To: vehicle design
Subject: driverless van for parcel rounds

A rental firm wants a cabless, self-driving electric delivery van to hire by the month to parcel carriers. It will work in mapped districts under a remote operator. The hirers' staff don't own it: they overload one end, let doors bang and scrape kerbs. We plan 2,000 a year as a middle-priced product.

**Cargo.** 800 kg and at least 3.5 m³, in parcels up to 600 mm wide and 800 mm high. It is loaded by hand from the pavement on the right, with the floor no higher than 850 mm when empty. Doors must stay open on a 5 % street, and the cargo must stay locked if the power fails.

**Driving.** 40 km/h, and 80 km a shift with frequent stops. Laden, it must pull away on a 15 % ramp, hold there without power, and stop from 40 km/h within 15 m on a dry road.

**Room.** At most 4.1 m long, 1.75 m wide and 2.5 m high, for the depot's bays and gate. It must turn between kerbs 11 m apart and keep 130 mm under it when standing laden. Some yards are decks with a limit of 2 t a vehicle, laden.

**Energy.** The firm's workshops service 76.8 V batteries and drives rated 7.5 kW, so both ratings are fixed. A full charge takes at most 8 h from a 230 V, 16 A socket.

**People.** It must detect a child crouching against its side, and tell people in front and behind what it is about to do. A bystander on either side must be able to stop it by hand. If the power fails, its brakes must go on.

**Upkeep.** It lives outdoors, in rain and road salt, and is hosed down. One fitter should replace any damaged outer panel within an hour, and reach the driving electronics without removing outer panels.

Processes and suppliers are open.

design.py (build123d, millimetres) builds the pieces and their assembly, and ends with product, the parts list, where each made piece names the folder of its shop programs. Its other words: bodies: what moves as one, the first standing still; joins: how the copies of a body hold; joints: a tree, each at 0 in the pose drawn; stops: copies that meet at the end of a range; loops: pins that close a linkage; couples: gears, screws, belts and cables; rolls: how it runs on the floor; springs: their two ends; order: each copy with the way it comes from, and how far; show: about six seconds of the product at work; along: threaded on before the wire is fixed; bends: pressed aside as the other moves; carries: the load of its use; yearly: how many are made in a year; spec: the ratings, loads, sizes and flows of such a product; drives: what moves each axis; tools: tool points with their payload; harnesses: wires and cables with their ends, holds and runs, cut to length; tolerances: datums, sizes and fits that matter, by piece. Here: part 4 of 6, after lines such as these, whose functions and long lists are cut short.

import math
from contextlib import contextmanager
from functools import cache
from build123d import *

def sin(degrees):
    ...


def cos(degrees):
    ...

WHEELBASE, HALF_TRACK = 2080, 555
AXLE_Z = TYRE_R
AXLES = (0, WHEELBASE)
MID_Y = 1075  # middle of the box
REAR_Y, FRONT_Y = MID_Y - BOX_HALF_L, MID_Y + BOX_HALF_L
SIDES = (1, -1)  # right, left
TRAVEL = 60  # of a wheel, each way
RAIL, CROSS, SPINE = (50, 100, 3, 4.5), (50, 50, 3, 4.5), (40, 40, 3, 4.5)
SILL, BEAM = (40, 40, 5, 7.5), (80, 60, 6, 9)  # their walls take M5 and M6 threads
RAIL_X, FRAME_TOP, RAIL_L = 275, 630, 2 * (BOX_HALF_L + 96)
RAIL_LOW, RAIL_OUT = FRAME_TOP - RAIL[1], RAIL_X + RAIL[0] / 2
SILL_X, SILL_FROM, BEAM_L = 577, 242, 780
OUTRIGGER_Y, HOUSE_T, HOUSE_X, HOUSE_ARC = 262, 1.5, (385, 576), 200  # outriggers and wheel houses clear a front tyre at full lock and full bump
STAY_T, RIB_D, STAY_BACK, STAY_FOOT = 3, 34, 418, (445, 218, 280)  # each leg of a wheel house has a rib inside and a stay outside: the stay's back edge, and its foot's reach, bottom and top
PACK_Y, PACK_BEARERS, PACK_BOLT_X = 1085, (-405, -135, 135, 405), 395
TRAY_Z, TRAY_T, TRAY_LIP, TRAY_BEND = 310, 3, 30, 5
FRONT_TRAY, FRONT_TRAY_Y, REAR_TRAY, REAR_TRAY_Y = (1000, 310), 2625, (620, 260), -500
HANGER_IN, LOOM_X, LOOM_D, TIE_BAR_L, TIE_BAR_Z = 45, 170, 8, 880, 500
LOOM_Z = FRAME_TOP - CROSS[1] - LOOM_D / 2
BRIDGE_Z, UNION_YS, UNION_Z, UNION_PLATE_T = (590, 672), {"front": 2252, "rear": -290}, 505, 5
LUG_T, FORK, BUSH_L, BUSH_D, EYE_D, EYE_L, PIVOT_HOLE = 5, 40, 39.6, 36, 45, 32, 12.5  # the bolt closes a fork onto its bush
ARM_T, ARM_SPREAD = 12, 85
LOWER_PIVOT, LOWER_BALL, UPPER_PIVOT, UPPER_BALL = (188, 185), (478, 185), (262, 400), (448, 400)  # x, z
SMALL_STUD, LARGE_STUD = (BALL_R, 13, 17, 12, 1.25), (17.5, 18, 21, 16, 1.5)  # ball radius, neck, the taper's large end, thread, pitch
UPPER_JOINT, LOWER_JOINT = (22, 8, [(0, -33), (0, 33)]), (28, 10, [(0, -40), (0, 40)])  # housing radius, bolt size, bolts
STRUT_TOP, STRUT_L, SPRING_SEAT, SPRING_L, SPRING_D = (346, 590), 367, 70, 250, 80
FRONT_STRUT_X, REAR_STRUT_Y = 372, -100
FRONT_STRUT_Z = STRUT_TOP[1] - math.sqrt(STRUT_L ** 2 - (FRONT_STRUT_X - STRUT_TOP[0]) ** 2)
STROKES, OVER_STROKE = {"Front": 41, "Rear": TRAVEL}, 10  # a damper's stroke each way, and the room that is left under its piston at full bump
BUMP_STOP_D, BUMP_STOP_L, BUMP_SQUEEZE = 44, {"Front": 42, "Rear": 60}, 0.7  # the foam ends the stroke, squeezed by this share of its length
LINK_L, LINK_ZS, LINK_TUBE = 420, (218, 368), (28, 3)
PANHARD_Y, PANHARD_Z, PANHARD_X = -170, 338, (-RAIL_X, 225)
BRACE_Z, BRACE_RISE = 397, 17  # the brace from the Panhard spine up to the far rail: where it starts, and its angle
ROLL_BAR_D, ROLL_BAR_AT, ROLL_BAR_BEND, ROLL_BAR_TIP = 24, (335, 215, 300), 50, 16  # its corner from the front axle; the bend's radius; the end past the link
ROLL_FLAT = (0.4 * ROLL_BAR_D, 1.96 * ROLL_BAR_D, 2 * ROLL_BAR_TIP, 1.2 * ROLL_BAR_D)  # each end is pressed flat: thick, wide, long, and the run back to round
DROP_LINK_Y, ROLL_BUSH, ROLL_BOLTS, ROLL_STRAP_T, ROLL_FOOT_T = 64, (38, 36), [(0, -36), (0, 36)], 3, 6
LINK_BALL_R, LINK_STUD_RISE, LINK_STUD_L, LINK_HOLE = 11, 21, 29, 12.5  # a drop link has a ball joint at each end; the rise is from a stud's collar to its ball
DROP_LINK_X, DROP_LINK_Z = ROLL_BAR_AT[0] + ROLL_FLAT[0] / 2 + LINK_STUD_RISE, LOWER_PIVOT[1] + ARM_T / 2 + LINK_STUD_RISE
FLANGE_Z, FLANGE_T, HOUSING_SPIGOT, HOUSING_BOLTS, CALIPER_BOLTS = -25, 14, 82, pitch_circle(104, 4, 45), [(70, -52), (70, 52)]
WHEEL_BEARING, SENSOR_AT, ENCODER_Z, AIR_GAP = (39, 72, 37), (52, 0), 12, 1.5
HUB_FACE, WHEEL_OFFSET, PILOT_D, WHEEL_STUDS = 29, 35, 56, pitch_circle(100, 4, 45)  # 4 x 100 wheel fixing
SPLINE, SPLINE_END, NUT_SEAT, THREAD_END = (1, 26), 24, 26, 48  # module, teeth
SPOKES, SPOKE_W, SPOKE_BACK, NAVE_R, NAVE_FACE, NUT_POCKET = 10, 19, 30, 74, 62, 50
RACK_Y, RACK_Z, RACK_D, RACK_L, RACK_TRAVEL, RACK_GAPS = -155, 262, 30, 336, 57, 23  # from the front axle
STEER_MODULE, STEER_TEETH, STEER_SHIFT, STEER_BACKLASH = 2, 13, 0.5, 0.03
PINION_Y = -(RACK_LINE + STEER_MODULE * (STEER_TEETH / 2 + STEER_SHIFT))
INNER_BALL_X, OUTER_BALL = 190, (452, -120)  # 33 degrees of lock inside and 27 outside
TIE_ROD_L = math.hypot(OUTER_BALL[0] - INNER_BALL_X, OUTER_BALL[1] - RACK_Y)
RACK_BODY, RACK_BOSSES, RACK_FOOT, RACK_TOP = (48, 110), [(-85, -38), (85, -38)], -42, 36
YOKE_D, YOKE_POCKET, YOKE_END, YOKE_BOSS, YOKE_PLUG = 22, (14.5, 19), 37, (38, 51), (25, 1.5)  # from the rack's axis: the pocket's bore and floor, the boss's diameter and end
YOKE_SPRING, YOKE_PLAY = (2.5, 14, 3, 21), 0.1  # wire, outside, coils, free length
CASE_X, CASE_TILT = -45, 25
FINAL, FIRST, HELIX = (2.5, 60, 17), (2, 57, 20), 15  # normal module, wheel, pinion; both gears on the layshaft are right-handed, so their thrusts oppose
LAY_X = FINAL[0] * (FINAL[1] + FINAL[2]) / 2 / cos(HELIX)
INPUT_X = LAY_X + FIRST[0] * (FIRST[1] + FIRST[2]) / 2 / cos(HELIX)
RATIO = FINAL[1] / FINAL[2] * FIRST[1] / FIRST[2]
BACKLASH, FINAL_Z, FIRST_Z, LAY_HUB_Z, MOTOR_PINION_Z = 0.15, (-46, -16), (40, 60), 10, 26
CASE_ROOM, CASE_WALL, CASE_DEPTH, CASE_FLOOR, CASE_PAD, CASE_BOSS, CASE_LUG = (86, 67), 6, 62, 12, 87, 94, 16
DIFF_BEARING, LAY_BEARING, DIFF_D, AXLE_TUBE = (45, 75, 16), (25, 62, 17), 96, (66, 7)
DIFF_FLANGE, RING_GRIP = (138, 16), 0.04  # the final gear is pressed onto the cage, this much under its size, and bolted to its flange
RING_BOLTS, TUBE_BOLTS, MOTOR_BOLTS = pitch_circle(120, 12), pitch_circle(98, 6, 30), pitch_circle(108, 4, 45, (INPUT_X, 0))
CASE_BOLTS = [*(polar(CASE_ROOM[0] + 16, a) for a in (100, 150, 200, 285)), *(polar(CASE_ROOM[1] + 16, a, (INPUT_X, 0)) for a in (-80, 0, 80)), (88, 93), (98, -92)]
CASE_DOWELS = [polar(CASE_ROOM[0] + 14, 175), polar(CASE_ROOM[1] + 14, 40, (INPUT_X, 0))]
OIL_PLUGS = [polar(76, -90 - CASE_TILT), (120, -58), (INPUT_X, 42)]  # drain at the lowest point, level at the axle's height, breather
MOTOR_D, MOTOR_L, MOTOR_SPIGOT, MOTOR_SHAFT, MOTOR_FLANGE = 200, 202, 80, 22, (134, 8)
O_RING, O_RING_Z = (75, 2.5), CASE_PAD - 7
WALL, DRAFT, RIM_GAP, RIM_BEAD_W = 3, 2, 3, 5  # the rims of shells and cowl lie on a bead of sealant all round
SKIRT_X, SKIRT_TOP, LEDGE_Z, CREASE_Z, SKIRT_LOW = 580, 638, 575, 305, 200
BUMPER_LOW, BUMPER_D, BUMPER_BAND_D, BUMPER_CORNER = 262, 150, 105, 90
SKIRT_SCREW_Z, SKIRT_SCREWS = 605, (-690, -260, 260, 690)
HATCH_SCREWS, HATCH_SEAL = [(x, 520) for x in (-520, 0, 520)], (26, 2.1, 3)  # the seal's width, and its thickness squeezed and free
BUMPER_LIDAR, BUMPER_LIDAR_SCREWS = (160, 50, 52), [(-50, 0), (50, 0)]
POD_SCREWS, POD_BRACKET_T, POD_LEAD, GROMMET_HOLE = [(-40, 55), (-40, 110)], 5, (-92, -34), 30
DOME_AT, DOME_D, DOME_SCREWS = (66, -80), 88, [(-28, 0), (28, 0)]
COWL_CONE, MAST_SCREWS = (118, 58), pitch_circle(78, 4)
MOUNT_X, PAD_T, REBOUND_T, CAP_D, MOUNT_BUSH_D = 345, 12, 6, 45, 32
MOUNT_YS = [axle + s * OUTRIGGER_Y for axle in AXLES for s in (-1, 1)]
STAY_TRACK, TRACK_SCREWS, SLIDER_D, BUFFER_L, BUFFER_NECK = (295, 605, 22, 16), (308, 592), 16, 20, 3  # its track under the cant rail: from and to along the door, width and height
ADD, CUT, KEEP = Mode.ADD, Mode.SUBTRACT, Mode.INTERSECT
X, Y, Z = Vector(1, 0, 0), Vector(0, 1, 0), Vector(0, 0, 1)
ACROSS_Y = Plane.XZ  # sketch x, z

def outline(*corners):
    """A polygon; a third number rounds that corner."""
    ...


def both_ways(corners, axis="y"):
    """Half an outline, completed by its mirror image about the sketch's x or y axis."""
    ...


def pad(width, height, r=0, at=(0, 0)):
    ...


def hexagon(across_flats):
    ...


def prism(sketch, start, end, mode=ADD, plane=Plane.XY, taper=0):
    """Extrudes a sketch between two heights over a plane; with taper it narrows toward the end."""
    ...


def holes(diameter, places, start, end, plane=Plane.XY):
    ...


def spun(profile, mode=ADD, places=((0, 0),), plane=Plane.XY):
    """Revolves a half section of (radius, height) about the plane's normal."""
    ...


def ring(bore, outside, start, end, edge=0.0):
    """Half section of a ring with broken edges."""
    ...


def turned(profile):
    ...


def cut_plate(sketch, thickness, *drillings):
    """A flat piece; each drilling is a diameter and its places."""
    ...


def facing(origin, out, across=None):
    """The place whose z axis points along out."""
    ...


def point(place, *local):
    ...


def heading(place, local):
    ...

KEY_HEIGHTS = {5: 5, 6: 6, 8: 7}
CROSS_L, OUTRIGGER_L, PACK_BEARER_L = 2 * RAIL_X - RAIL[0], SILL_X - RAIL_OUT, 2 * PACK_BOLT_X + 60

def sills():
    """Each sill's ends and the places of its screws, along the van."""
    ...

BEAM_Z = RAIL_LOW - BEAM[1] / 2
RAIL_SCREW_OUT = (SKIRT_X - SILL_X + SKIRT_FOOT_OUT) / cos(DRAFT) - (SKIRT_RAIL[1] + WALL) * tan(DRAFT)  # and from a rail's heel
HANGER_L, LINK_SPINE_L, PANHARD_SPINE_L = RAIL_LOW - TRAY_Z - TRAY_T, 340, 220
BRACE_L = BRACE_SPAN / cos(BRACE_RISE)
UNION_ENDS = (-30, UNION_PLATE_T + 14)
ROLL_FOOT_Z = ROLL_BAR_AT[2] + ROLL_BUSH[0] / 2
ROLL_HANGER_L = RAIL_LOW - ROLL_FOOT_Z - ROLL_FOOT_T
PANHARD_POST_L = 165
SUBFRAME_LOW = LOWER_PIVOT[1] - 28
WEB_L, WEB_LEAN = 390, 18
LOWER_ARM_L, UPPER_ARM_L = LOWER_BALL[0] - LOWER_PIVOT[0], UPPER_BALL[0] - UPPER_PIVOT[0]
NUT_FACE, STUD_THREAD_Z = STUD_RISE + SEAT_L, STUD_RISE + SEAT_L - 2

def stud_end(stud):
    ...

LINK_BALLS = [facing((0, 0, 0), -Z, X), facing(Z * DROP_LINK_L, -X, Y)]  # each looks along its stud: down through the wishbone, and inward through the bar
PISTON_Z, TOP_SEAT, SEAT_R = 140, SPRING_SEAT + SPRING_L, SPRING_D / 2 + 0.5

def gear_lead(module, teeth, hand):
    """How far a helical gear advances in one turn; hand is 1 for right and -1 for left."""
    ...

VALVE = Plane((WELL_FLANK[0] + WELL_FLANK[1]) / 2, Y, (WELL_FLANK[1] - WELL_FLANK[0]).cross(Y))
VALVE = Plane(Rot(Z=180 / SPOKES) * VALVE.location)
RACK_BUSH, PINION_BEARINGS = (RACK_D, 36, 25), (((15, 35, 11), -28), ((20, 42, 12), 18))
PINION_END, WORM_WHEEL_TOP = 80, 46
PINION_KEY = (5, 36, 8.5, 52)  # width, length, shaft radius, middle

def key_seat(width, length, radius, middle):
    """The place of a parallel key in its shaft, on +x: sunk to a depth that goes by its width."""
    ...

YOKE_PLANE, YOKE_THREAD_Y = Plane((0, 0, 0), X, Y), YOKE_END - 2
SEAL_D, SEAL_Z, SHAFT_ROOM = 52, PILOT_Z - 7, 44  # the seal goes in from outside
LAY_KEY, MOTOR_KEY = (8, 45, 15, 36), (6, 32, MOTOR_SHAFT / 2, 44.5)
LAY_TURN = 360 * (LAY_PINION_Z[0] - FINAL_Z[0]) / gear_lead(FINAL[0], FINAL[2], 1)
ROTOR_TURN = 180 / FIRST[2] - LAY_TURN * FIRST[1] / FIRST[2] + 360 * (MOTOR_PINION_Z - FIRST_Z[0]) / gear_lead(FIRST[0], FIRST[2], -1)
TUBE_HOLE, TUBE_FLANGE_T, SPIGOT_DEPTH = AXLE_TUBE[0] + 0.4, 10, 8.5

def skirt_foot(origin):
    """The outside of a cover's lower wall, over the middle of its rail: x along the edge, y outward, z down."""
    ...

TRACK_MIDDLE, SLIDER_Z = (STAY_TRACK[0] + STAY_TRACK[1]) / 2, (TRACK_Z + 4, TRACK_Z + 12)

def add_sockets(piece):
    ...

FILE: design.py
def make_bumper_lidar():
    wide, high, deep = BUMPER_LIDAR
    with BuildPart() as piece:
        prism(outline(*both_ways([(wide / 2, 0), (wide / 2, 16, 6), (45, deep, 35)])), -high / 2, high / 2, plane=ACROSS_Y)
        add_sockets("Bumper lidar")
        holes(5, BUMPER_LIDAR_SCREWS, 0, 11)
    return piece.part


def make_dome_lidar():  # hanging under z = 0
    with BuildPart() as piece:
        spun([(0, 0), (DOME_D / 2, 0), (DOME_D / 2, -10), (DOME_D / 2 - 6, -10), (DOME_D / 2 - 6, -46, 35), (0, -46)])
        add_sockets("Dome lidar")
        holes(4, DOME_SCREWS, -10, 0)
    return piece.part


def make_mast_lidar():
    with BuildPart() as piece:
        spun([(0, 0), (54, 0), (54, 14), (50, 16), (52, 82), (62, 86), (62, 98, 6), (0, 106)])
        add_sockets("Mast lidar")
        holes(5, MAST_SCREWS, 0, 10)
    return piece.part


def make_satellite_aerial():
    with BuildPart() as piece:
        spun([(0, 0), (46, 0), (46, 8), (36, 20, 15), (0, 22)])
        add_sockets("Satellite aerial")
    return piece.part


def make_grommet():
    return turned([(12, 2), (19, 2), (19, 0), (GROMMET_HOLE / 2, 0), (GROMMET_HOLE / 2, -9), (12, -9)])


def make_stop_button():
    with BuildPart() as piece:
        spun([(0, -18), (11, -18), (11, 0), (14.75, 0), (14.75, 11), (9, 11), (9, 20), (20, 22), (20, 32, 4), (0, 39)])
        prism(pad(15, 15, 3), -30, -18)
    return piece.part


def make_power_switch():
    with BuildPart() as piece:
        spun([(0, -45), (10, -45), (10, -14), (11, -14), (11, 0), (14.75, 0), (14.75, 9, 2), (0, 9)])
        prism(pad(2.5, 10), 2, 9, CUT)
    return piece.part


def make_switch_nut():
    return turned(ring(22, 29, 0, 6))


def make_charging_inlet():
    return turned([(0, -45), (18, -45), (18, -16), (22, -16), (22, 0), (34, 0), (34, 18, 5), (0, 20)])


def make_inlet_nut():
    return cut_plate(hexagon(52), 6, (44, [(0, 0)]))


# ================================================================ places, bodies, joins and order of assembly
PIECES, PLACES, BODIES, JOINS, ORDER = {}, {}, {"chassis": []}, [], []
JOINTS, LOOPS, STOPS, COUPLES, SPRINGS, DRIVES, BENDS = [], [], [], [], [], [], []
STEP_LISTS = [ORDER]
TURQUOISE, SATIN_BLACK, CHASSIS_BLACK = "#3ce6e1 paint", "#22272d paint", "black paint"
STEEL, ALUMINIUM, EXTRUSION = "structural steel S355", "aluminium 5052-H32", "aluminium 6063-T6"
NAMES = {1: "right", -1: "left"}


def made(material, finish, *names, **more):
    for name in names:
        PIECES[name] = {"folder": name.lower().replace(" ", "_").replace("-", "_"), "material": material, "finish": finish, **more}


def bought(name, article, material, finish, grams, *threads, **more):
    PIECES[name] = {"bought": article, "material": material, "finish": finish, "grams": grams, **more}
    if threads:
        PIECES[name]["threads"] = list(threads)


def thread(size, pitch, start, end, male=False):
    return {"male": male, "d": size, "pitch": pitch, "from": list(start), "to": list(end)}


def taps(size, pitch, places, start, end):
    return [thread(size, pitch, (*p, start), (*p, end)) for p in places]


def put(piece, place, body="chassis"):
    """Places one more copy of a piece, and gives its name."""
    PLACES.setdefault(piece, []).append(place)
    name = f"{piece}-{len(PLACES[piece])}"
    BODIES.setdefault(body, []).append(name)
    return name


def place_of(copy):
    piece, _, number = copy.rpartition("-")
    return PLACES[piece][int(number) - 1]


def step(names, way=None, travel=None, **more):
    """way is where the copies come from, or a list of straight moves from their place outward."""
    names = [names] if isinstance(names, str) else list(names)
    if isinstance(way, list):
        way, more = None, {"path": [list(move) for move in way], **more}
    STEP_LISTS[-1].append({"put": names, **({"from": list(way), "travel": travel} if way is not None else {}), **more})
    return names


def fit(piece, place, way=None, travel=None, body="chassis", **joins):
    """Places a copy as a step of its own; weld=, glue=, press= name what it is joined to."""
    name = put(piece, place, body)
    step(name, way, travel)
    join(name, **joins)
    return name


def join(name, **joins):
    for kind, others in joins.items():
        JOINS.extend([name, other, kind] for other in ([others] if isinstance(others, str) else others))


def pour(piece, place, *between):
    """A bead of elastic adhesive, gunned into a joint."""
    join(step(put(piece, place), in_place="poured")[0], glue=between)


@contextmanager
def aside(group):
    """What is fitted inside is built aside first."""
    STEP_LISTS.append([])
    yield
    steps = STEP_LISTS.pop()
    STEP_LISTS[-1].append({"group": group, "steps": steps})


def fastener(article):
    """Class 8.8; a screw that has no lock nut comes with a locking patch on its thread."""
    standard, size = article.split()
    kind = {"ISO4017": "Bolt", "ISO4762": "Cap screw", "ISO7380": "Button screw", "ISO10642": "Countersunk screw", "ISO7045": "Pan screw", "TAPPING": "Tapping screw", "ISO7040": "Lock nut", "ISO4035": "Thin nut", "ISO4026": "Set screw", "ISO2338": "Dowel", "CLINCH": "Clinch nut", "STANDOFF": "Standoff"}[standard]
    PIECES[f"{kind} {size}"] = {"bought": article}
    return f"{kind} {size}"


def screws(article, place, spots, height, body="chassis", down=False, then=(), travel=None):
    """Screws or nuts on the face at that height over a place; down: on a face that looks toward its -z; then: further moves to get clear."""
    places = [place * Pos(*p, height) * Rot(X=180 * down) for p in spots]
    clear = heading(places[0], Z) * (travel or float(article.partition("x")[2] or 12) + 4)
    return step([put(fastener(article), p, body) for p in places], [clear, *then])


def ring_of_screws(article, place, spots, height, body, down=False):
    """Round a tube: each screw is brought in from the side."""
    for spot in spots:
        screws(article, place, [spot], height, body, down, [heading(place, (0, math.copysign(300, spot[1]), 0))])


def bolted(article, place, spots, top, bottom, body="chassis", then=(), bolt_way=()):
    """Through bolts with lock nuts."""
    screws(article, place, spots, top, body, top < bottom, bolt_way)
    size, length = article.split()[1].split("x")
    return screws("ISO7040 " + size, place, spots, bottom, body, top > bottom, then, max(16, int(length) - abs(top - bottom) + 1))


def joint(name, kind, on, moves, at, axis, **more):
    JOINTS.append({"name": name, "type": kind, "on": on, "moves": moves, "at": list(at), "axis": list(axis), **more})


def copies(piece, shape):
    return [shape.moved(place) for place in PLACES[piece]]


# ---------------------------------------------------------------- the chassis
made(STEEL, CHASSIS_BLACK, "Rail", "Cross member", "Outrigger", "Rear sill", "Side sill", "Front sill", "Bumper beam", "Pack bearer", "Pack sleeve", "Outrigger sleeve", "Tray hanger", "Link spine", "Panhard spine", "Panhard brace", "Link cheek", "Panhard cheek", "Strut bridge", "Hose bracket", "Roll bar hanger", "Roll bar foot",
     "Subframe plate", "Subframe web", "Skid plate", "Rack shelf", "Front tray", "Rear tray", "Eye", "Lower wishbone", "Upper wishbone", "Wishbone rib", "Trailing link", "Panhard rod", "Panhard post", "Panhard lug",
     "Right axle tube", "Left axle tube", "Tube flange", "End flange", "Link plate", "Strut plate")
made("mild steel S235", CHASSIS_BLACK, "Wheel house", "House rib", "House stay", "Skirt rail", "Quarter rail", "Loom bar", "Tie bar")
made("spring steel", "red paint", "Front spring", "Rear spring")
made("spring steel", "steel", "Yoke spring")
made("phosphor bronze", "bronze", "Rack bush", "Rack yoke")
made("alloy steel 42CrMo4", CHASSIS_BLACK, "Anti-roll bar")
made("steel C45", "steel", "Rack")
made("steel C45", "zinc steel", "Hub", "Bearing housing", "Hub pin", "Thrust collar", "Tie rod")
made("alloy steel 42CrMo4", "steel", "Right half shaft", "Left half shaft")  # the bar is bought quenched and tempered
made("case-hardening steel 16MnCr5", "steel", "Final gear", "Layshaft", "Lay gear", "Motor pinion", "Steering pinion")
made("cast iron", "cast iron", "Brake disc")
made("ductile iron", CHASSIS_BLACK, "Right knuckle", "Left knuckle")
made("aluminium A356", "#d4d7da paint", "Wheel")
made("aluminium A356", "aluminium", "Right case", "Left case", "Rack housing")
BUSH, BALL_JOINT = "rubber-metal ball bush 12 x 36 x 39.6", "bolt-on suspension ball joint 26 mm, 1:8 taper stud M12 x 1.25"
INNER_JOINT, OUTER_JOINT = "axial tie rod joint M14 x 1.5, with spanner flats and thread lock", "tie rod end M14 x 1.5, 1:8 taper stud M12 x 1.25"
LOAD_JOINT, DROP_LINK = "bolt-on load-carrying ball joint 35 mm, 1:8 taper stud M16 x 1.5", "anti-roll bar link with two sealed 22 mm ball joints, 25 degrees each way, studs M12 x 1.25"
MOTOR, DIFFERENTIAL = "permanent-magnet traction motor 76.8 V, 7.5 kW, 45 Nm rated, 110 Nm peak, with resolver and shaft seal", "open bevel differential gearbox, 1200 Nm"
STEER_MOTOR = "brushless steering motor 12 V 600 W with 18:1 worm gearbox, driver and two-channel absolute angle sensor"
STUD_THREADS = {stud: thread(*stud[3:], (0, 0, STUD_THREAD_Z), (0, 0, stud_end(stud)), True) for stud in (SMALL_STUD, LARGE_STUD)}
bought("Bush", BUSH, "rubber NR", "black rubber", 35)
bought("Bush sleeve", BUSH, "steel", "zinc steel", 70)
bought("Ball joint", BALL_JOINT, "steel", "zinc steel", 290, *taps(8, 1.25, UPPER_JOINT[2], -ARM_T / 2, -ARM_T / 2 - 8))
bought("Ball stud", BALL_JOINT, "steel", "steel", 135, STUD_THREADS[SMALL_STUD])
bought("Lower ball joint", LOAD_JOINT, "steel", "zinc steel", 540, *taps(10, 1.5, LOWER_JOINT[2], -ARM_T / 2, -ARM_T / 2 - 10))
bought("Lower ball stud", LOAD_JOINT, "steel", "steel", 290, STUD_THREADS[LARGE_STUD])
for (*_, size, pitch), grams in ((SMALL_STUD, 21), (LARGE_STUD, 46)):
    bought(f"Flange nut M{size}", f"self-locking flange nut M{size} x {pitch}, class 10", "steel", "zinc steel", grams, thread(size, pitch, (0, 0, 0), (0, 0, 1.2 * size)))
for name, grams in (("Upper bar bush", 19), ("Lower bar bush", 13)):
    bought(name, f"{name.split()[0].lower()} half of a bonded rubber anti-roll bar bush 24 x 38 x 36", "rubber NR", "black rubber", grams)
bought("Roll bar strap", "saddle strap for a 38 mm anti-roll bar bush", "steel", "zinc steel", 100)
bought("Drop link", DROP_LINK, "steel", "zinc steel", 190)
bought("Link stud", DROP_LINK, "steel", "steel", 80, thread(12, 1.25, (0, 0, LINK_STUD_RISE + 2), (0, 0, LINK_STUD_RISE + LINK_STUD_L), True))
UNION = "brake pipe bulkhead union M10 x 1, with M16 x 1.5 nut"
bought("Pipe union", UNION, "steel", "zinc steel", 50, thread(16, 1.5, (0, 0, 1), (0, 0, UNION_ENDS[0]), True))
bought("Union nut", UNION, "steel", "zinc steel", 10, thread(16, 1.5, (0, 0, 0), (0, 0, 6)))
bought("Pipe clip", "snap-on stand-off clip for an 8 mm bar and one 4.75 mm brake pipe", "PA6", "black plastic", 1)
bought("Pipe comb", "snap-on stand-off clip for an 8 mm bar and four 4.75 mm brake pipes", "PA6", "black plastic", 2)
bought("Wheel sensor", "Hall wheel speed sensor M10 x 1, two-wire", "stainless steel 304", "stainless steel", 40, thread(10, 1, (0, 0, FLANGE_Z - 2), (0, 0, FLANGE_Z + 12), True))
bought("Encoder ring", "press-on magnetic encoder ring 126 mm, 48 pole pairs", "steel", "blackened steel", 90)
for end, stroke in STROKES.items():
    article = f"twin-tube damper, {2 * stroke + OVER_STROKE} mm stroke, with spring seat, stop cap and rebound buffer"
    bought(f"{end} damper", article, "steel", CHASSIS_BLACK, 1600)
    bought(f"{end} damper rod", article, "steel", "chrome", 320, thread(12, 1.25, (0, 0, TOP_SEAT), (0, 0, TOP_SEAT + 16), True))
    bought(f"{end} bump stop", f"microcellular polyurethane bump stop 14 x {BUMP_STOP_D} x {BUMP_STOP_L[end]}, 8 kN at 70 %", "foam", "#d8b25a plastic", BUMP_STOP_L[end] // 2)
bought("Damper top", "damper top eye with spring seat, M12 x 1.25", "steel", CHASSIS_BLACK, 480, thread(12, 1.25, (0, 0, TOP_SEAT), (0, 0, TOP_SEAT + 20)))
bought("Inner joint socket", INNER_JOINT, "steel", "zinc steel", 180, thread(14, 1.5, (0, 0, RACK_L / 2 - INNER_BALL_X), (0, 0, RACK_L / 2 - INNER_BALL_X - 16), True))
bought("Inner joint ball", INNER_JOINT, "steel", "zinc steel", 160, thread(14, 1.5, (0, 0, 65), (0, 0, 38)))
bought("Tie rod end", OUTER_JOINT, "steel", "zinc steel", 190, thread(14, 1.5, (-55, 0, 0), (-26, 0, 0)))
bought("Tie rod stud", OUTER_JOINT, "steel", "steel", 135, STUD_THREADS[SMALL_STUD])
BELLOWS = "steering rack bellows 48 to 19 mm, eight folds, 120 mm stroke"
bought("Bellows", BELLOWS, "rubber EPDM", "black rubber", 55)
bought("Bellows neck", BELLOWS, "rubber EPDM", "black rubber", 6)
bought("Bellows clamp", "stainless one-ear clamp band 49 x 7", "stainless steel 304", "stainless steel", 5, flexible=True)
bought("Neck clamp", "stainless one-ear clamp band 23 x 7", "stainless steel 304", "stainless steel", 3, flexible=True)
bought("Yoke plug", "hexagon socket adjusting plug M25 x 1.5 x 24", "steel", "zinc steel", 80, thread(*YOKE_PLUG, (0, 0, 0), (0, 0, 24), True))
bought("Yoke lock nut", "slotted lock nut KM5, M25 x 1.5", "steel", "zinc steel", 28, thread(*YOKE_PLUG, (0, 0, 0), (0, 0, 7)))
bought("Steering motor", STEER_MOTOR, "aluminium", "dark grey paint", 4300)
bought("Hole plug", "sealing plug for a 32 mm bore", "LDPE", "black plastic", 3)
bought("Steering worm wheel", STEER_MOTOR, "steel", "steel", 700)
bought("Motor stator", MOTOR, "aluminium", "aluminium", 24000)
bought("Motor rotor", MOTOR, "steel", "steel", 9000, *taps(8, 1.25, [(0, 0)], MOTOR_PINION_Z + 1, MOTOR_PINION_Z + 21))
PIECES["Motor seal"] = {"bought": "ORING {}x{}".format(*O_RING)}  # NBR
bought("Differential", DIFFERENTIAL, "ductile iron", "cast iron", 4100, *taps(10, 1.5, RING_BOLTS, FINAL_Z[1], FINAL_Z[1] + DIFF_FLANGE[1]))
bought("Side gear", DIFFERENTIAL, "steel", "steel", 190)
bought("Pinion washer", "shaft end washer 8.4 x 30 x 3", "steel", "zinc steel", 15)
bought("Shaft seal", "rotary shaft seal 35 x 52 x 7, type A, nbr", "rubber NBR", "black rubber", 14)
bought("Oil plug", "screw plug M12 x 1.5 with sealing ring", "steel", "zinc steel", 20, thread(12, 1.5, (0, 0, 0), (0, 0, -CASE_FLOOR), True))
bought("Breather", "gearcase breather M12 x 1.5", "brass", "brass", 25, thread(12, 1.5, (0, 0, 0), (0, 0, -CASE_FLOOR), True))
bought("Circlip", "bore circlip DIN 472 72 x 2.5, groove 75 x 2.65", "spring steel", "blackened steel", 20, flexible=True)
bought("Wheel stud", "knurled wheel stud M12 x 1.5 x 41", "steel", "blackened steel", 42, thread(12, 1.5, (0, 0, 1), (0, 0, 31), True))
bought("Wheel nut", "capped wheel nut M12 x 1.5, 60 degree seat", "steel", "chrome", 28, thread(12, 1.5, (0, 0, -4), (0, 0, 14)))
bought("Hub nut", "flanged hub lock nut M20 x 1.5", "steel", "zinc steel", 65, thread(20, 1.5, (0, 0, 0), (0, 0, 18)))
bought("Tyre valve", "snap-in tyre valve TR413 with cap", "rubber EPDM", "black rubber", 9)
bought("Hub cap", "wheel centre cap 56 mm", "ABS", "#d4d7da paint", 12)
bought("Tyre", "tubeless tyre 175/60 R14, 500 kg", "rubber NR", "#2b2b2b rubber", 7000)
for name, article, grams in (("front", "floating brake caliper with pads, 45 mm piston", 2900), ("rear", "floating brake caliper with pads and 12 V self-locking parking actuator", 3500)):
    for side in NAMES.values():
        bought(f"{side.title()} {name} caliper", f"{article}, {side} hand", "ductile iron", "dark grey paint", grams, *taps(10, 1.5, CALIPER_BOLTS, FLANGE_Z, FLANGE_Z + 12))
for name, article, sizes in (("Wheel bearing", "sealed double-row angular contact ball bearing DAC39720037", WHEEL_BEARING), ("Differential bearing", "ball bearing 6009", DIFF_BEARING), ("Layshaft bearing", "ball bearing 6305", LAY_BEARING),
                             ("Lower pinion bearing", "BEARING 6202", PINION_BEARINGS[0][0]), ("Upper pinion bearing", "BEARING 6004", PINION_BEARINGS[1][0])):
    grams = 0.0047 * (sizes[1] ** 2 - sizes[0] ** 2) * sizes[2]
    bought(f"{name} inner", article, "bearing steel", "steel", round(0.3 * grams))
    bought(f"{name} outer", article, "bearing steel", "steel", round(0.7 * grams))
for name, (width, length, *_), grams in (("Pinion key", PINION_KEY, 7), ("Motor key", MOTOR_KEY, 9), ("Layshaft key", LAY_KEY, 19)):
    bought(name, f"parallel key DIN6885 A {width} x {KEY_HEIGHTS[width]} x {length}, steel C45", "steel C45", "steel", grams)


BARS, EARTHS, UNIONS, SENSORS = {}, {}, {}, {}
EARTH_Y, BOX_EARTH_X = 2600, -380  # the strap from the left rail to the box


def wheel_place(s, y):
    return facing((s * HALF_TRACK, y, AXLE_Z), X * s, Y)


def cheeks(piece, centre, across, along, way, travel, body="chassis", **joins):
    """Two like plates either side of a bush."""
    return [fit(piece, facing(Vector(centre) + Vector(across) * gap, across, along), way if way is not None else Vector(across) * gap / abs(gap), travel, body, **joins) for gap in (FORK / 2, -FORK / 2 - LUG_T)]


def skirt_side(s, y):
    return facing((s * SKIRT_X, y, 0), X * s, Y * s)


def reflected_foot(s, foot):
    """A place on a right skirt's lower wall, or the same place on a left one's."""
    flip = lambda v: Vector(s * v.X, v.Y, v.Z)
    return facing(flip(foot.origin), flip(foot.z_dir), flip(foot.x_dir) * s)


def build_frame():
    """MAG-welded in a jig, then dip-coated."""
    rails = dict(zip(SIDES, step([put("Rail", ALONG(s * RAIL_X, MID_Y, FRAME_TOP - RAIL[1] / 2)) for s in SIDES])))
    both, level = list(rails.values()), FRAME_TOP - CROSS[1] / 2
    crosses = [fit("Cross member", Pos(0, y, level), Z, 70, weld=both) for y in (REAR_Y + 25, *MOUNT_YS, WHEELBASE / 2, FRONT_Y - 25)]
    for y in (REAR_STRUT_Y, WHEELBASE):
        cheeks("Strut bridge", (0, y, 0), -Y, X, Z, 110, weld=both)
    for s in SIDES:
        BARS[s] = fit("Loom bar", ALONG(s * LOOM_X, MID_Y, LOOM_Z), -Z, 70, weld=crosses)
    for place in END.values():
        fit("Bumper beam", facing(point(place, 0, BEAM_Z, BUMPER_D - WALL - BEAM[0] / 2), Z, heading(place, X)), -Z, 30, weld=both)
    for y in PACK_BEARERS:
        bearer = fit("Pack bearer", Pos(0, PACK_Y + y, RAIL_LOW - CROSS[1] / 2), -Z, 30, weld=both)
        for s in SIDES:
            fit("Pack sleeve", place_of(bearer) * Pos(s * PACK_BOLT_X, 0), -Z, 60, weld=bearer)
    plates = [p for y in (ARM_SPREAD, -ARM_SPREAD) for p in cheeks("Subframe plate", (0, WHEELBASE + y, 0), -Y, X, -Z, 30, weld=both)]
    for s, rail in rails.items():
        web = facing((s * RAIL_X, WHEELBASE, RAIL_LOW), (s * cos(WEB_LEAN), 0, -sin(WEB_LEAN)), (-s * sin(WEB_LEAN), 0, -cos(WEB_LEAN)))
        fit("Subframe web", web, X * s, 160, weld=[plates[0], plates[3], rail])
    fit("Skid plate", Pos(0, WHEELBASE, SUBFRAME_LOW - LUG_T), -Z, 30, weld=plates)
    fit("Rack shelf", Pos(0, WHEELBASE + RACK_Y, RACK_Z), -Y, 30, weld=plates[2])
    for end, size, y, out in (("front", FRONT_TRAY, FRONT_TRAY_Y, 1), ("rear", REAR_TRAY, REAR_TRAY_Y, -1)):
        hangers, reach = [], size[1] / 2 - HANGER_IN
        for k, bar in ((out, end), (-out, f"inner {end}")):
            pair = [fit("Tray hanger", facing((s * RAIL_X, y + k * reach, RAIL_LOW - HANGER_L / 2), X, Z), -Z, 30, weld=rails[s]) for s in SIDES]
            BARS[bar] = fit("Tie bar", Pos(0, y + k * (reach + (SPINE[0] + LOOM_D) / 2), TIE_BAR_Z), [Y * k * 30, -Z * 400], weld=pair)
            hangers += pair
        fit(f"{end.title()} tray", Pos(0, y, TRAY_Z), -Z, 40, weld=hangers)
    for s, rail in rails.items():
        riggers = [fit("Outrigger", facing((s * (RAIL_OUT + OUTRIGGER_L / 2), y, level), Z, X * s), X * s, 30, weld=rail) for y in MOUNT_YS]
        for rigger, y in zip(riggers, MOUNT_YS):
            fit("Outrigger sleeve", Pos(s * MOUNT_X, y, level), Z, 60, weld=rigger)
        sides, stays = [], []
        for (piece, (start, end, _)), ends in zip(sills().items(), (riggers[:1], riggers[1:3], riggers[3:])):
            sides.append(fit(piece, facing((s * (SILL_X + SILL[1] / 2), (start + end) / 2, SKIRT_SCREW_Z), X * s, Y), X * s, 30, weld=ends))
        for y, ends in zip(AXLES, (riggers[:2], riggers[2:])):
            house = fit("Wheel house", facing((min(s * x for x in HOUSE_X), y, AXLE_Z), X, Y), -Z, 120, weld=ends)
            for k, rigger in zip((-1, 1), ends):
                leg = lambda x: facing((s * x - k * STAY_T / 2, y, AXLE_Z), X * k, Y * k)
                fit("House rib", leg(HOUSE_X[0] - STAY_T / 2), -X * s, 30, weld=[house, rigger])
                stays.append(fit("House stay", leg(SILL_X - STAY_T / 2), [-X * s * 30, Y * k * 170, -Z * 450], weld=[house, rigger, sides[(y > 0) + (k > 0)]]))
        for (piece, axle), ends in zip((("Quarter rail", 0), ("Skirt rail", WHEELBASE / 2), ("Quarter rail", WHEELBASE)), (stays[:1], stays[1:3], stays[3:])):
            foot = skirt_side(s, axle) * reflected_foot(s, skirt_foot(axle))
            fit(piece, foot * Pos(0, 0, -WALL * cos(DRAFT)) * Rot(Y=180) * Pos(0, -RAIL_SCREW_OUT), X * s, 50, weld=ends)
        for y in UNION_YS.values():
            fit("Hose bracket", facing((s * RAIL_X - UNION_PLATE_T / 2, y, UNION_Z), X, Y), -Z, 30, weld=rail)
        hanger = fit("Roll bar hanger", facing((s * RAIL_X, WHEELBASE + ROLL_BAR_AT[1], RAIL_LOW - ROLL_HANGER_L / 2), X, Z), -Z, 30, weld=rail)
        fit("Roll bar foot", Pos(s * RAIL_X, WHEELBASE + ROLL_BAR_AT[1], ROLL_FOOT_Z), -Z, 30, weld=hanger)
        spine = fit("Link spine", facing((s * RAIL_X, LINK_L + 50, RAIL_LOW - LINK_SPINE_L / 2), X, Z), -Z, 30, weld=rail)
        cheeks("Link cheek", (s * RAIL_X, LINK_L, LINK_ZS[0]), X, Y, None, 30, weld=[spine, rail])
    spine = fit("Panhard spine", facing((RAIL_X, PANHARD_Y, RAIL_LOW - PANHARD_SPINE_L / 2), X, Z), -Z, 30, weld=rails[1])
    slope = Vector(cos(BRACE_RISE), 0, -sin(BRACE_RISE))
    brace = fit("Panhard brace", facing(Vector(RAIL_X - SPINE[0] / 2, PANHARD_Y, BRACE_Z) - slope * BRACE_L / 2, slope.cross(Y), slope), -Z, 200, weld=[spine, rails[-1]])
    cheeks("Panhard cheek", (PANHARD_X[1], PANHARD_Y, PANHARD_Z), -Y, X, None, 30, weld=[spine, brace, rails[1]])
    EARTHS["tray"] = fit("Earth stud", facing((-RAIL_X, FRONT_TRAY_Y - 70, TRAY_Z + TRAY_T), Z, Y), Z, 20, weld="Front tray-1")  # the studs are capped for the dip
    EARTHS["rear tray"] = fit("Earth stud", facing((-215, REAR_TRAY_Y + 60, TRAY_Z + TRAY_T), Z, -Y), Z, 20, weld="Rear tray-1")
    EARTHS["rail"] = fit("Earth stud", facing((-RAIL_OUT, EARTH_Y, FRAME_TOP - RAIL[1] / 2), -X, Y), -X, 20, weld=rails[-1])


COMB_XS, CLIP_YS, CLIPS = (-205, 140), (2380, 1990, 1640, 1270, 900, 530, 160, -125), {}


def fit_pipe_clips():
    spots = [("Pipe comb", "inner front", x, Y + Z) for x in COMB_XS] + [("Pipe clip", s, y, X * s * cos(25) - Z * sin(25)) for s in SIDES for y in CLIP_YS]
    for piece, bar, along, side in spots:
        place, side = place_of(BARS[bar]), side.normalized()
        way = heading(place, X)
        CLIPS[bar, along] = fit(piece, facing(place.position + way * (along - place.position.dot(way)), way, side), side, 14, snap=BARS[bar])


def fit_unions():
    for axle, y in UNION_YS.items():
        for s in SIDES:
            place = facing((s * (RAIL_X - UNION_PLATE_T / 2), y, UNION_Z), X * s, Y)
            UNIONS[axle, s] = fit("Pipe union", place, X * s, 40)
            fit("Union nut", place * Pos(Z=-6), -X * s, 35)


def press_bush(eye, place, body, sleeve_body):
    bush, _ = step([put("Bush", place, body), put("Bush sleeve", place, sleeve_body)], heading(place, Z), FORK + 5)
    join(bush, press=eye)


def pivot_bolt(centre, way, body="chassis", then=()):
    bolted("ISO4017 M12x70", facing(centre, way), [(0, 0)], FORK / 2 + LUG_T, -FORK / 2 - LUG_T, body, then)


def bearing(name, place, way, travel, still, turning, **seats):
    """seats: shaft= or bore= names what a ring is pressed to."""
    inner, outer = step([put(f"{name} inner", place, turning), put(f"{name} outer", place, still)], way, travel)
    join(inner, press=seats.get("shaft", []))
    join(outer, press=seats.get("bore", []))
    return inner, outer


def build_wheel_end(place, carrier, body):
    out = heading(place, Z)
    with aside(f"{body} hub"):
        hub = fit("Hub", place, body=body)
        for stud in step([put("Wheel stud", place * Pos(*p, HUB_FACE), body) for p in WHEEL_STUDS], -out, 90):
            join(stud, press=hub)
        fit("Encoder ring", place, -out, 60, body, press=hub)
    housing = fit("Bearing housing", place * Rot(Z=180 * (carrier == "axle")), body=carrier)
    inner, _ = bearing("Wheel bearing", place * Pos(Z=FLANGE_Z), -out, 60, carrier, body, bore=housing)
    fit("Circlip", place * Pos(Z=FLANGE_Z - 2.5), -out, 15, carrier, snap=housing)
    step(f"@{body} hub", out, 50)
    join(inner, press=hub)


def fit_brake(s, place, carrier, body, rear):
    fit("Brake disc", place, heading(place, Z), 80, body)
    place = place * Rot(Z=180 * rear)
    SENSORS["rear" if rear else "front", s] = fit("Wheel sensor", place * Pos(*SENSOR_AT), [heading(place, -Z) * 55, heading(place, X) * 200], body=carrier)
    caliper = fit(f"{NAMES[s].title()} {'rear' if rear else 'front'} caliper", place, heading(place, X), 70, carrier)
    screws("ISO4017 M10x25", place, CALIPER_BOLTS, FLANGE_Z - FLANGE_T, carrier, down=True, then=[heading(place, X) * 150, heading(place, Z) * 300])
    return caliper


def fit_wheel(s, y):
    place, body = wheel_place(s, y), f"{'front' if y else 'rear'} wheel {NAMES[s]}"
    with aside(body):
        wheel = fit("Wheel", place, body=body)
        fit("Tyre valve", place * VALVE.location, heading(place * VALVE.location, -Z), 60, body, snap=wheel)
        tyre = put("Tyre", place, body)
        step(tyre, in_place="opened")  # levered over the rim
        join(tyre, press=wheel)  # and held on its seats by 3 bar of air
        fit("Hub cap", place, X * s, 30, body, snap=wheel)
    step("@" + body, X * s, 220)
    step([put("Wheel nut", place * Pos(*p, NUT_POCKET), body) for p in WHEEL_STUDS], X * s, 40)
    return body, tyre


def build_strut(name, end, foot, top, foot_axis, under, **stroke):
    """A coil-over damper between two eyes; the top bolt lies along y."""
    way = (top - foot).normalized()
    lower, upper = facing(foot, way, foot_axis.cross(way)), facing(foot, way, Y.cross(way))
    tube_body, rod_body = f"{name} damper", f"{name} damper rod"
    with aside(f"{name} strut"):
        tube, rod = step([put(f"{end} damper", lower, tube_body), put(f"{end} damper rod", upper, rod_body)])
        coil = fit(f"{end} spring", lower * Pos(Z=SPRING_SEAT), way, STRUT_L, rod_body)
        BENDS.append([fit(f"{end} bump stop", upper * Pos(Z=TOP_SEAT), way, 90, rod_body, press=rod), tube])
        head = fit("Damper top", upper, way, 30, rod_body, press=[coil] * (end == "Front"))
        press_bush(tube, facing(foot, foot_axis), tube_body, under)
        press_bush(head, facing(top, Y), rod_body, "chassis")
    SPRINGS.append({"copy": coil, "from": [tube_body, list(foot + way * SPRING_SEAT)], "to": [rod_body, list(foot + way * TOP_SEAT)]})
    joint(f"{name} strut top", "ball" if foot_axis == X else "hinge", "chassis", rod_body, top, Y if foot_axis == Y else way)
    joint(f"{name} damper", "slide", rod_body, tube_body, foot + way * PISTON_Z, way, **stroke)
    LOOPS.append({"between": [tube_body, under], "at": list(foot), "axis": list(foot_axis), **({"type": "ball"} if foot_axis == X else {})})

def build_steering():
    gear = Pos(0, WHEELBASE + RACK_Y, RACK_Z)
    shaft = gear * Pos(0, PINION_Y) * Rot(Z=90)
    with aside("steering gear"):
        housing = fit("Rack housing", gear)
        for s in SIDES:
            fit("Rack bush", gear * facing(X * s * (RACK_BODY[1] - RACK_BUSH[2]), X * s, -Y), X * s, 35, press=housing)
        low, _ = bearing("Lower pinion bearing", shaft * Pos(Z=PINION_BEARINGS[0][1]), Z, 75, "chassis", "steering pinion", bore=housing)
        rack = fit("Rack", gear * Rot(X=90), X, RACK_L, "rack")
        pinion = fit("Steering pinion", shaft, Z, 75, "steering pinion", press=low)
        bearing("Upper pinion bearing", shaft * Pos(Z=PINION_BEARINGS[1][1]), Z, 65, "chassis", "steering pinion", shaft=pinion, bore=housing)
        back = gear * YOKE_PLANE.location
        fit("Rack yoke", back, Y, 50)
        fit("Yoke spring", back * Pos(Z=YOKE_POCKET[1]), Y, 40)
        fit("Yoke plug", back * Pos(Z=YOKE_END + YOKE_PLAY), Y, 20)  # run in until it touches the yoke, then backed off by the play
        fit("Yoke lock nut", back * Pos(Z=YOKE_BOSS[1]), Y, 20)
        fit("Pinion key", shaft * key_seat(*PINION_KEY).location, [Y * 5, Z * 50], body="steering pinion", press=pinion)
        top = gear * Pos(0, PINION_Y, RACK_TOP)
        motor = step([put("Steering motor", top), put("Steering worm wheel", top * Rot(Z=90), "steering pinion")], Z, 60)
        fit("Pinion washer", top * Pos(Z=WORM_WHEEL_TOP), Z, 35, "steering pinion")
        screws("ISO4017 M8x20", top, [(0, 0)], WORM_WHEEL_TOP + 3, "steering pinion", then=[Z * 25])
        fit("Hole plug", top * Pos(Z=72), Z, 15, press=motor[0])
    step("@steering gear", -Y, 300)
    bolted("ISO4017 M10x110", gear, RACK_BOSSES, RACK_TOP + 10, RACK_FOOT - LUG_T)
    per_degree = math.radians(STEER_MODULE * STEER_TEETH / 2)
    turn = round(RACK_TRAVEL / per_degree)
    joint("steering", "hinge", "chassis", "steering pinion", shaft.position, Z, range=[-turn, turn])
    joint("rack", "slide", "chassis", "rack", gear.position, X)
    COUPLES.append({"follows": "rack", "drive": "steering", "ratio": -per_degree, "between": [rack, pinion]})
    DRIVES.append({"joint": "steering", "by": motor, "rated": 45, "peak": 90, "speed": 250})
    return housing


def drop_link_place(s):
    return facing((s * DROP_LINK_X, WHEELBASE + DROP_LINK_Y, DROP_LINK_Z), Z, X * s)


def link_nut(s, ball, through):
    seat = drop_link_place(s) * ball * Pos(Z=LINK_STUD_RISE + through)
    fit("Flange nut M12", seat, heading(seat, Z), LINK_STUD_L, f"lower arm {NAMES[s]}")


def fit_anti_roll_bar():
    middle, tips = Pos(0, WHEELBASE + ROLL_BAR_AT[1], ROLL_BAR_AT[2]), []
    with aside("anti-roll bar"):
        bar = fit("Anti-roll bar", middle)
        for s in SIDES:
            arm, place = f"lower arm {NAMES[s]}", drop_link_place(s)
            for half, way in (("Upper", Z), ("Lower", -Z)):
                fit(f"{half} bar bush", middle * Pos(s * RAIL_X, 0), way, 20, glue=bar)  # bonded, so that the bar can't walk sideways; it turns in the rubber's give
            step([put("Drop link", place, arm), *(put("Link stud", place * ball, arm) for ball in LINK_BALLS)], X * s, 50)
            link_nut(s, LINK_BALLS[1], ROLL_FLAT[0])
            tips.append([arm, [s * ROLL_BAR_AT[0], WHEELBASE + DROP_LINK_Y, ROLL_BAR_AT[2]]])
    step("@anti-roll bar", -Z, 200)
    for s in SIDES:
        seat = middle * Pos(s * RAIL_X, 0)
        fit("Roll bar strap", seat, -Z, 45)
        bolted("ISO4017 M10x25", seat, ROLL_BOLTS, ROLL_BUSH[0] / 2 - ROLL_STRAP_T, ROLL_BUSH[0] / 2 + ROLL_FOOT_T)
    SPRINGS.append({"copy": bar, "from": tips[0], "to": tips[1]})


def build_front_corner(s, housing):
    side = NAMES[s]
    lower, upper, knuckle_body, wheel_body, rod_body = f"lower arm {side}", f"upper arm {side}", f"knuckle {side}", f"front wheel {side}", f"tie rod {side}"
    at = lambda x, z, y=0: Vector(s * x, WHEELBASE + y, z)
    wheel, studs = wheel_place(s, WHEELBASE), []

    def build_wishbone(piece, body, pivot, ball, up):
        (_, size, bolts), names = (LOWER_JOINT, ("Lower ball joint", "Lower ball stud")) if up > 0 else (UPPER_JOINT, ("Ball joint", "Ball stud"))
        plate = fit(piece, facing(at(*pivot), Z, X * s), body=body)
        eyes = [facing(at(*pivot, y * ARM_SPREAD), Y * y) for y in SIDES]
        eyes = [(fit("Eye", place, -X * s, 30, body, weld=plate), place) for place in eyes]
        if up > 0:
            cheeks("Wishbone rib", at(FRONT_STRUT_X, FRONT_STRUT_Z), -Y * s, X * s, Z, 30, body, weld=plate)
        for eye, place in eyes:
            press_bush(eye, place, body, "chassis")
        seat = facing(at(*ball), Z * up, X * s)
        studs.append(step([put(names[0], seat, body), put(names[1], seat, knuckle_body)], -Z * up, 85)[1])
        screws(f"ISO4017 M{size}x{2.5 * size:g}", seat, bolts, ARM_T / 2, body)

    def stud_nut(ball, up, stud, then=(Y * 150, X * s * 250)):
        fit(f"Flange nut M{stud[3]}", facing(ball + Z * up * NUT_FACE, Z * up), [Z * up * (stud_end(stud) - NUT_FACE + 2), *then], body=knuckle_body)

    foot, top = at(FRONT_STRUT_X, FRONT_STRUT_Z), at(*STRUT_TOP)
    with aside(lower):
        build_wishbone("Lower wishbone", lower, LOWER_PIVOT, LOWER_BALL, 1)
        build_strut(f"front {side}", "Front", foot, top, Y, lower)
        step(f"@front {side} strut", (top - foot).normalized(), 60)
        pivot_bolt(foot, Y, lower)
    step("@" + lower, [-Z * 50, X * s * 480])
    link_nut(s, LINK_BALLS[0], ARM_T)
    pivot_bolt(top, Y)
    for y in SIDES:
        pivot_bolt(at(*LOWER_PIVOT, y * ARM_SPREAD), Y * y)
    inner, outer = at(INNER_BALL_X, RACK_Z, RACK_Y), at(OUTER_BALL[0], RACK_Z, OUTER_BALL[1])
    way = (outer - inner).normalized()
    rod = facing(inner, way)
    socket_half, ball_half = step([put("Inner joint socket", facing(inner, X * s), "rack"), put("Inner joint ball", rod, rod_body)], X * s, 25)
    bellows, neck = step([put("Bellows", facing(at(RACK_BODY[1], RACK_Z, RACK_Y), X * s, Y)), put("Bellows neck", rod, rod_body)], [X * s * 25, way * 150])
    for clamp, end, seat, body in (("Bellows clamp", bellows, housing, "chassis"), ("Neck clamp", neck, ball_half, rod_body)):
        join(end, press=seat)
        join(step(put(clamp, place_of(end), body), in_place="opened")[0], clamp=end)
    with aside(rod_body):
        fit("Tie rod", rod, body=rod_body)
        nuts = [fit(fastener("ISO4035 M14x1.5"), rod * Pos(Z=z), way * k, 40, rod_body) for z, k in ((65, -1), (TIE_ROD_L - 62, 1))]
        studs.append(step([put("Tie rod end", facing(outer, Z, way), rod_body), put("Tie rod stud", facing(outer, Z, way), knuckle_body)], way, 35)[1])
    step("@" + rod_body, way, 40)
    BENDS.extend([bellows, other] for other in (socket_half, neck, nuts[0]))
    with aside(knuckle_body):
        with aside(f"{wheel_body} end"):
            build_wheel_end(wheel, knuckle_body, wheel_body)
            fit("Hub pin", wheel, -X * s, 90, wheel_body)
            fit("Hub nut", wheel * Pos(Z=NUT_SEAT), X * s, 45, wheel_body)
        knuckle = fit(f"{side.title()} knuckle", wheel, body=knuckle_body)
        step(f"@{wheel_body} end", X * s, 30)
        screws("ISO4017 M10x25", wheel, HOUSING_BOLTS, FLANGE_Z - FLANGE_T, knuckle_body, down=True)
    step("@" + knuckle_body, [Z * 48, X * s * 250])
    stud_nut(at(*LOWER_BALL), 1, LARGE_STUD)
    stud_nut(outer, 1, SMALL_STUD, [X * s * 250])
    with aside(upper):
        build_wishbone("Upper wishbone", upper, UPPER_PIVOT, UPPER_BALL, -1)
    step("@" + upper, [Z * 46, X * s * 420])
    stud_nut(at(*UPPER_BALL), -1, SMALL_STUD)
    join(knuckle, press=studs)  # the nuts wedge the tapers in their seats
    for y in SIDES:
        pivot_bolt(at(*UPPER_PIVOT, y * ARM_SPREAD), Y * y, then=[-Z * 90, Y * (135 - 40 * y), -Z * 250])
    caliper = fit_brake(s, wheel, knuckle_body, wheel_body, False)
    swing = round(math.degrees(math.asin(TRAVEL / LOWER_ARM_L)))
    joint(f"front suspension {side}", "hinge", "chassis", lower, at(*LOWER_PIVOT), -Y * s, range=[-swing, swing])
    joint(f"upper arm {side}", "hinge", "chassis", upper, at(*UPPER_PIVOT), -Y * s)
    joint(knuckle_body, "ball", lower, knuckle_body, at(*LOWER_BALL), (at(*UPPER_BALL) - at(*LOWER_BALL)).normalized())
    joint(rod_body, "ball", "rack", rod_body, inner, way)
    joint(wheel_body, "hinge", knuckle_body, wheel_body, wheel.position, -X)
    LOOPS.extend([{"between": [upper, knuckle_body], "at": list(at(*UPPER_BALL)), "axis": [0, 0, 1], "type": "ball"}, {"between": [rod_body, knuckle_body], "at": list(outer), "axis": [0, 0, 1], "type": "ball"}])
    return caliper


CASE = facing((CASE_X, 0, AXLE_Z), X, (0, cos(CASE_TILT), sin(CASE_TILT)))


def build_gear_case():
    lay, motor_axis = CASE * Pos(LAY_X, 0) * Rot(Z=LAY_TURN), CASE * Pos(INPUT_X, 0)
    rotor = motor_axis * Rot(Z=ROTOR_TURN)
    lay_bearing = lambda s: bearing("Layshaft bearing", lay * Rot(X=90 - 90 * s) * Pos(Z=CASE_DEPTH), X * s, 25, "axle", "layshaft", shaft=shaft)
    right = fit("Right case", CASE, body="axle")
    for dowel in step([put(fastener("ISO2338 8x24"), CASE * Pos(*p, -12), "axle") for p in CASE_DOWELS], -X, 30):
        join(dowel, press=right)
    with aside("motor"):
        motor = step([put("Motor stator", motor_axis, "axle"), put("Motor rotor", rotor, "rotor")])
        fit("Motor key", rotor * key_seat(*MOTOR_KEY).location, heading(rotor, X), 30, "rotor", press=motor[1])
        join(step(put("Motor seal", motor_axis * Pos(Z=O_RING_Z), "axle"), in_place="opened")[0], press=motor[0])  # stretched into its groove
        pinion = fit("Motor pinion", rotor, -X, 40, "rotor")
        fit("Pinion washer", motor_axis * Pos(Z=MOTOR_PINION_Z - 3), -X, 10, "rotor")
        screws("ISO4017 M8x20", motor_axis, [(0, 0)], MOTOR_PINION_Z - 3, "rotor", down=True)
    step("@motor", X, 80)
    ring_of_screws("ISO4017 M8x20", CASE, MOTOR_BOLTS, CASE_PAD + MOTOR_FLANGE[1], "axle")
    with aside("layshaft"):
        shaft = fit("Layshaft", lay, body="layshaft")
        fit("Layshaft key", lay * key_seat(*LAY_KEY).location, heading(lay, X), 30, "layshaft", press=shaft)
        wheel = fit("Lay gear", lay, X, 75, "layshaft")
        lay_bearing(1)
    step("@layshaft", -X, 110, lead=gear_lead(*FIRST[:2], 1), at=list(lay.position))
    with aside("differential"):
        carrier, *side_gears = step([put("Differential", CASE, "differential"), *(put("Side gear", facing(CASE.position, X * s, Y), f"rear wheel {NAMES[s]}") for s in SIDES)])
        final = fit("Final gear", CASE, -X, 70, "differential", press=carrier)
        screws("ISO4762 M10x45", CASE, RING_BOLTS, FINAL_Z[0], "differential", down=True)  # class 10.9, at 65 Nm: their friction carries 2600 Nm
        for s in SIDES:
            bearing("Differential bearing", CASE * Rot(X=90 - 90 * s) * Pos(Z=CASE_DEPTH), X * s, 25, "axle", "differential", shaft=carrier)
    step("@differential", -X, 170, lead=gear_lead(*FINAL[:2], -1), at=list(CASE.position))
    lay_bearing(-1)
    with aside("left case"):
        left = fit("Left case", CASE, body="axle")
        for piece, spot in zip(("Oil plug", "Oil plug", "Breather"), OIL_PLUGS):
            fit(piece, CASE * Pos(*spot, -CASE_DEPTH - CASE_FLOOR) * Rot(X=180), -X, 40, "axle")
    step("@left case", -X, 100)  # on a film of flange sealant; the case takes about 1.2 litres of gear oil
    screws("ISO4762 M8x30", CASE, CASE_BOLTS, -CASE_LUG, "axle", down=True)
    for s, half in zip(SIDES, (right, left)):
        fit("Shaft seal", CASE * Rot(X=90 - 90 * s) * Pos(Z=SEAL_Z), X * s, 30, "axle", press=half)
    for name, body, place in (("differential", "differential", CASE), ("layshaft", "layshaft", lay), ("rotor", "rotor", motor_axis)):
        joint(name, "hinge", "axle", body, place.position, -X)
    COUPLES.extend([*({"follows": f"rear wheel {NAMES[s]}", "drive": "differential", "ratio": 1, "between": [gear, carrier], "unit": True} for s, gear in zip(SIDES, side_gears)),
                    {"follows": "layshaft", "drive": "differential", "ratio": -FINAL[1] / FINAL[2], "between": [shaft, final]},
                    {"follows": "rotor", "drive": "layshaft", "ratio": -FIRST[1] / FIRST[2], "between": [pinion, wheel]}])
    DRIVES.append({"joint": "differential", "by": motor, "rated": round(0.95 * RATIO * 45), "peak": round(0.95 * RATIO * 110), "speed": 2300, "brake": True})  # the brake is the two parking calipers, which their own controller applies when power is lost; not in the motor


def build_link(piece, name, fixed, moving, axis):
    """A rod with a bushed eye at each end, from the frame to the axle."""
    with aside(name):
        rod = fit(piece, facing((fixed + moving) / 2, axis, moving - fixed), body=name)
        eyes = [(fit("Eye", facing(end, axis), (2 * end - fixed - moving).normalized(), 30, name, weld=rod), end, body) for end, body in ((fixed, "chassis"), (moving, "axle"))]
        for eye, end, body in eyes:
            press_bush(eye, facing(end, axis), name, body)


def build_rear_axle():
    calipers, tops = {}, {s: Vector(s * STRUT_TOP[0], REAR_STRUT_Y, STRUT_TOP[1]) for s in SIDES}
    for s, top in tops.items():
        build_strut(f"rear {NAMES[s]}", "Rear", top - Z * STRUT_L, top, X, "axle", range=[-TRAVEL, TRAVEL])
        step(f"@rear {NAMES[s]} strut", X * s, 330)
        pivot_bolt(top, Y)
    links = [(f"{level} link {NAMES[s]}", Vector(s * RAIL_X, LINK_L, z), Vector(s * RAIL_X, 0, z), s) for level, z in zip(("lower", "upper"), LINK_ZS) for s in SIDES]
    for name, fixed, moving, s in links[2:]:
        build_link("Trailing link", name, fixed, moving, X)
        step("@" + name, -Z, 260)
        pivot_bolt(fixed, -X * s)
    with aside("rear axle"):
        build_gear_case()
        for s in SIDES:
            side, body, wheel = NAMES[s], f"rear wheel {NAMES[s]}", wheel_place(s, 0)
            flange = CASE * Rot(X=90 - 90 * s)
            with aside(f"axle tube {side}"):
                tube = fit(f"{side.title()} axle tube", wheel, body="axle")
                plates = cheeks("Link plate", (s * RAIL_X, 0, AXLE_Z), X, Y, None, 420, "axle", weld=tube)
                if s < 0:
                    post = fit("Panhard post", ALONG(-RAIL_X, -AXLE_TUBE[0] / 2 - 2 - PANHARD_POST_L / 2, AXLE_Z), -Y, 60, "axle", weld=plates)
                    cheeks("Panhard lug", (PANHARD_X[0], PANHARD_Y, PANHARD_Z), -Y, X, Z, 30, "axle", weld=post)
                for gap in (-FORK / 2 - LUG_T, FORK / 2)[::s]:
                    fit("Strut plate", facing((s * STRUT_TOP[0] + gap, 0, AXLE_Z), X, Y), X * s, 230, "axle", weld=tube)
                fit("Tube flange", flange * Pos(Z=CASE_BOSS), -X * s, 30, "axle", weld=tube)
                fit("End flange", wheel * Rot(Z=180), X * s, 30, "axle", weld=tube)
            step(f"@axle tube {side}", X * s, 30)
            ring_of_screws("ISO4017 M10x25", flange, TUBE_BOLTS, CASE_BOSS + TUBE_FLANGE_T, "axle")
            fit(f"{side.title()} half shaft", wheel, X * s, 600, body)
            fit("Thrust collar", wheel, X * s, 100, body)
            with aside(f"{body} end"):
                build_wheel_end(wheel, "axle", body)
            step(f"@{body} end", X * s, 100)
            ring_of_screws("ISO4017 M10x25", wheel, HOUSING_BOLTS, FLANGE_Z - FLANGE_T, "axle", down=True)
            fit("Hub nut", wheel * Pos(Z=NUT_SEAT), X * s, 45, body)
            calipers[s] = fit_brake(s, wheel, "axle", body, True)
            joint(body, "hinge", "axle", body, wheel.position, -X)
    step("@rear axle", -Z, 400)
    for s, top in tops.items():
        pivot_bolt(top - Z * STRUT_L, -X * s, "axle")
    for name, fixed, moving, s in links[2:]:
        pivot_bolt(moving, X * s, "axle", [-Y * 90, -Z * 250])
    for name, fixed, moving, s in links[:2]:
        build_link("Trailing link", name, fixed, moving, X)
        step("@" + name, -Z, 70)
        pivot_bolt(fixed, -X * s)
        pivot_bolt(moving, -X * s, "axle")
    fixed, moving = (Vector(x, PANHARD_Y, PANHARD_Z) for x in PANHARD_X[::-1])
    build_link("Panhard rod", "panhard rod", fixed, moving, Y)
    step("@panhard rod", [-X * 80, Z * 42, -Y * 70])
    pivot_bolt(fixed, -Y)
    pivot_bolt(moving, -Y, "axle", [X * 180, Z * 80, -Y * 110, -Z * 380])
    for k, (name, fixed, moving) in enumerate([*(link[:3] for link in links), ("panhard rod", fixed, moving)]):
        way = (moving - fixed).normalized()
        joint(name, "ball", "chassis", name, fixed, way)
        if k == 0:
            joint("axle", "ball", name, "axle", moving, X)
        else:
            LOOPS.append({"between": [name, "axle"], "at": list(moving), "axis": list(way), "type": "ball"})
    return calipers


# ---------------------------------------------------------------- the box
ALONG = lambda x, y, z: facing((x, y, z), Z, Y)  # a piece's x along the van
END = {"rear": facing((0, REAR_Y, 0), -Y, X), "front": facing((0, FRONT_Y, 0), Y, -X)}
made(EXTRUSION, TURQUOISE, "Sole rail", "Cant rail", "Wall post", "Hinge post", "Latch post", "Corner post", "Rear door post", "Front door post")
made(EXTRUSION, "aluminium", "Bearer", "End bearer", "Hatch bearer", "Mount bearer", "Load rail", "Roof bow", "Mast bow", "Door rail", "Door stile", "Door stiffener", "Lock stiffener")
made(EXTRUSION, CHASSIS_BLACK, "Door grip")
made(ALUMINIUM, TURQUOISE, "Roof", "Door skin")
made(ALUMINIUM, "#d5dce8 paint", "Left wall")
made(ALUMINIUM, "aluminium", "Bulkhead", "Equipment panel", "Service cover", "Grip backing", "Pod bracket", "Mast foot", "Mast leg", "Mast head")
made(ALUMINIUM, "#9fe6a8 paint", "Number plate")
made("plywood", "plywood", "Floor", "Floor hatch", "Rear floor hatch")
made(STEEL, "zinc steel", "Bearer sleeve", "Cap washer")
made("rubber EPDM", "black rubber", "Body pad", "Rebound washer", "Short seal", "Long seal")
made("ABS", TURQUOISE, "Rear shell", "Front shell")
made("ABS", SATIN_BLACK, "Rear bumper", "Front bumper", "Left skirt", "Right skirt", "Right rear quarter", "Left rear quarter", "Right front quarter", "Left front quarter", "Cowl")
made(ALUMINIUM, SATIN_BLACK, "Service hatch")
bought("Pod seal", "self-adhesive EPDM foam tape 3 x 1.6", "foam", "black rubber", 1)
bought("Shoulder screw", "black stainless fairing screw M5 x 8 with a 7 x 3 shoulder, an 18 mm flange and a locking patch", "stainless steel 304", "blackened steel", 5, thread(5, 0.8, (0, 0, -WALL), (0, 0, -WALL - 8), True))
bought("Rivet nut", "knurled blind rivet nut M5", "zinc steel", "zinc steel", 2, thread(5, 0.8, (0, 0, HATCH_SEAL[1]), (0, 0, -12)))
bought("Hatch seal", "self-adhesive EPDM foam tape 26 x 3", "foam", "black rubber", 26)
bought("Floor hatch seal", "self-adhesive EPDM foam tape 12 x 4", "foam", "black rubber", 20)
bought("Rear floor hatch seal", "self-adhesive EPDM foam tape 12 x 4", "foam", "black rubber", 19)
bought("Flush rivet nut", "flush knurled blind rivet nut M6", "zinc steel", "zinc steel", 4, thread(6, 1, (0, 0, 0), (0, 0, -14)))
for name, grams in (("Side bead", 100), ("Top bead", 60), ("Cowl bead", 40), ("Floor bead", 298)):
    bought(name, "elastic polyurethane body adhesive and sealant, black", "rubber", "black rubber", grams)
bought("Rim bead", "elastic polyurethane body adhesive and sealant, in the body's colour", "rubber", "#35cfca rubber", 88)
bought("Mount bush", "rubber bush in a steel shell 20 x 32 x 35", "rubber NR", "black rubber", 45)
bought("Shell plug", "snap-in blanking plug for an 18 mm hole, in the body's colour", "PA6", "#3ce6e1 plastic", 2)
bought("Side reflector", "self-adhesive round reflex reflector 34 mm", "acrylic", "#dfe3e6 plastic", 5)
made("acrylic", "#0f1318 plastic", "Band", "Badge")
made("ASA", "#3ce6e1 plastic", "Pod cover A", "Pod cover B", "Pod base A", "Pod base B", "Latch plate A", "Latch plate B")
made("stainless steel 304", "stainless steel", "Hinge base", "Hinge strap")
bought("Hinge bush", "polymer sleeve bearing 8 x 10 x 42", "acetal (POM)", "black plastic", 2)
LOCK = "slam lock with key barrel that draws the bolt and release button inside only, 16 mm throw, sprung bolt"
bought("Door lock", LOCK, "zinc", "dark grey paint", 620)
bought("Lock bolt", LOCK, "zinc steel", "zinc steel", 110)
DOOR_STAY = "sliding door stay 450 mm with a 6 Nm friction pivot"
for name, material, finish, grams in (("Stay track", "aluminium", "aluminium", 165), ("Stay arm", "stainless steel 304", "stainless steel", 455)):
    bought(name, DOOR_STAY, material, finish, grams)
bought("Stay buffer", "cushioned limit stop for a 22 x 16 slide rail", "stainless steel 304", "stainless steel", 18, *taps(6, 1, [(0, 0)], -BUFFER_NECK, SLIDER_Z[1] - SLIDER_Z[0]))
for side in NAMES.values():
    bought(f"{side.title()} stay bracket", DOOR_STAY, "stainless steel 304", "stainless steel", 310)
made(EXTRUSION, "aluminium", "Corner trim")
made("ASA", "black plastic", "Corner cap")
POSTS, BOX_ENDS = {}, {}
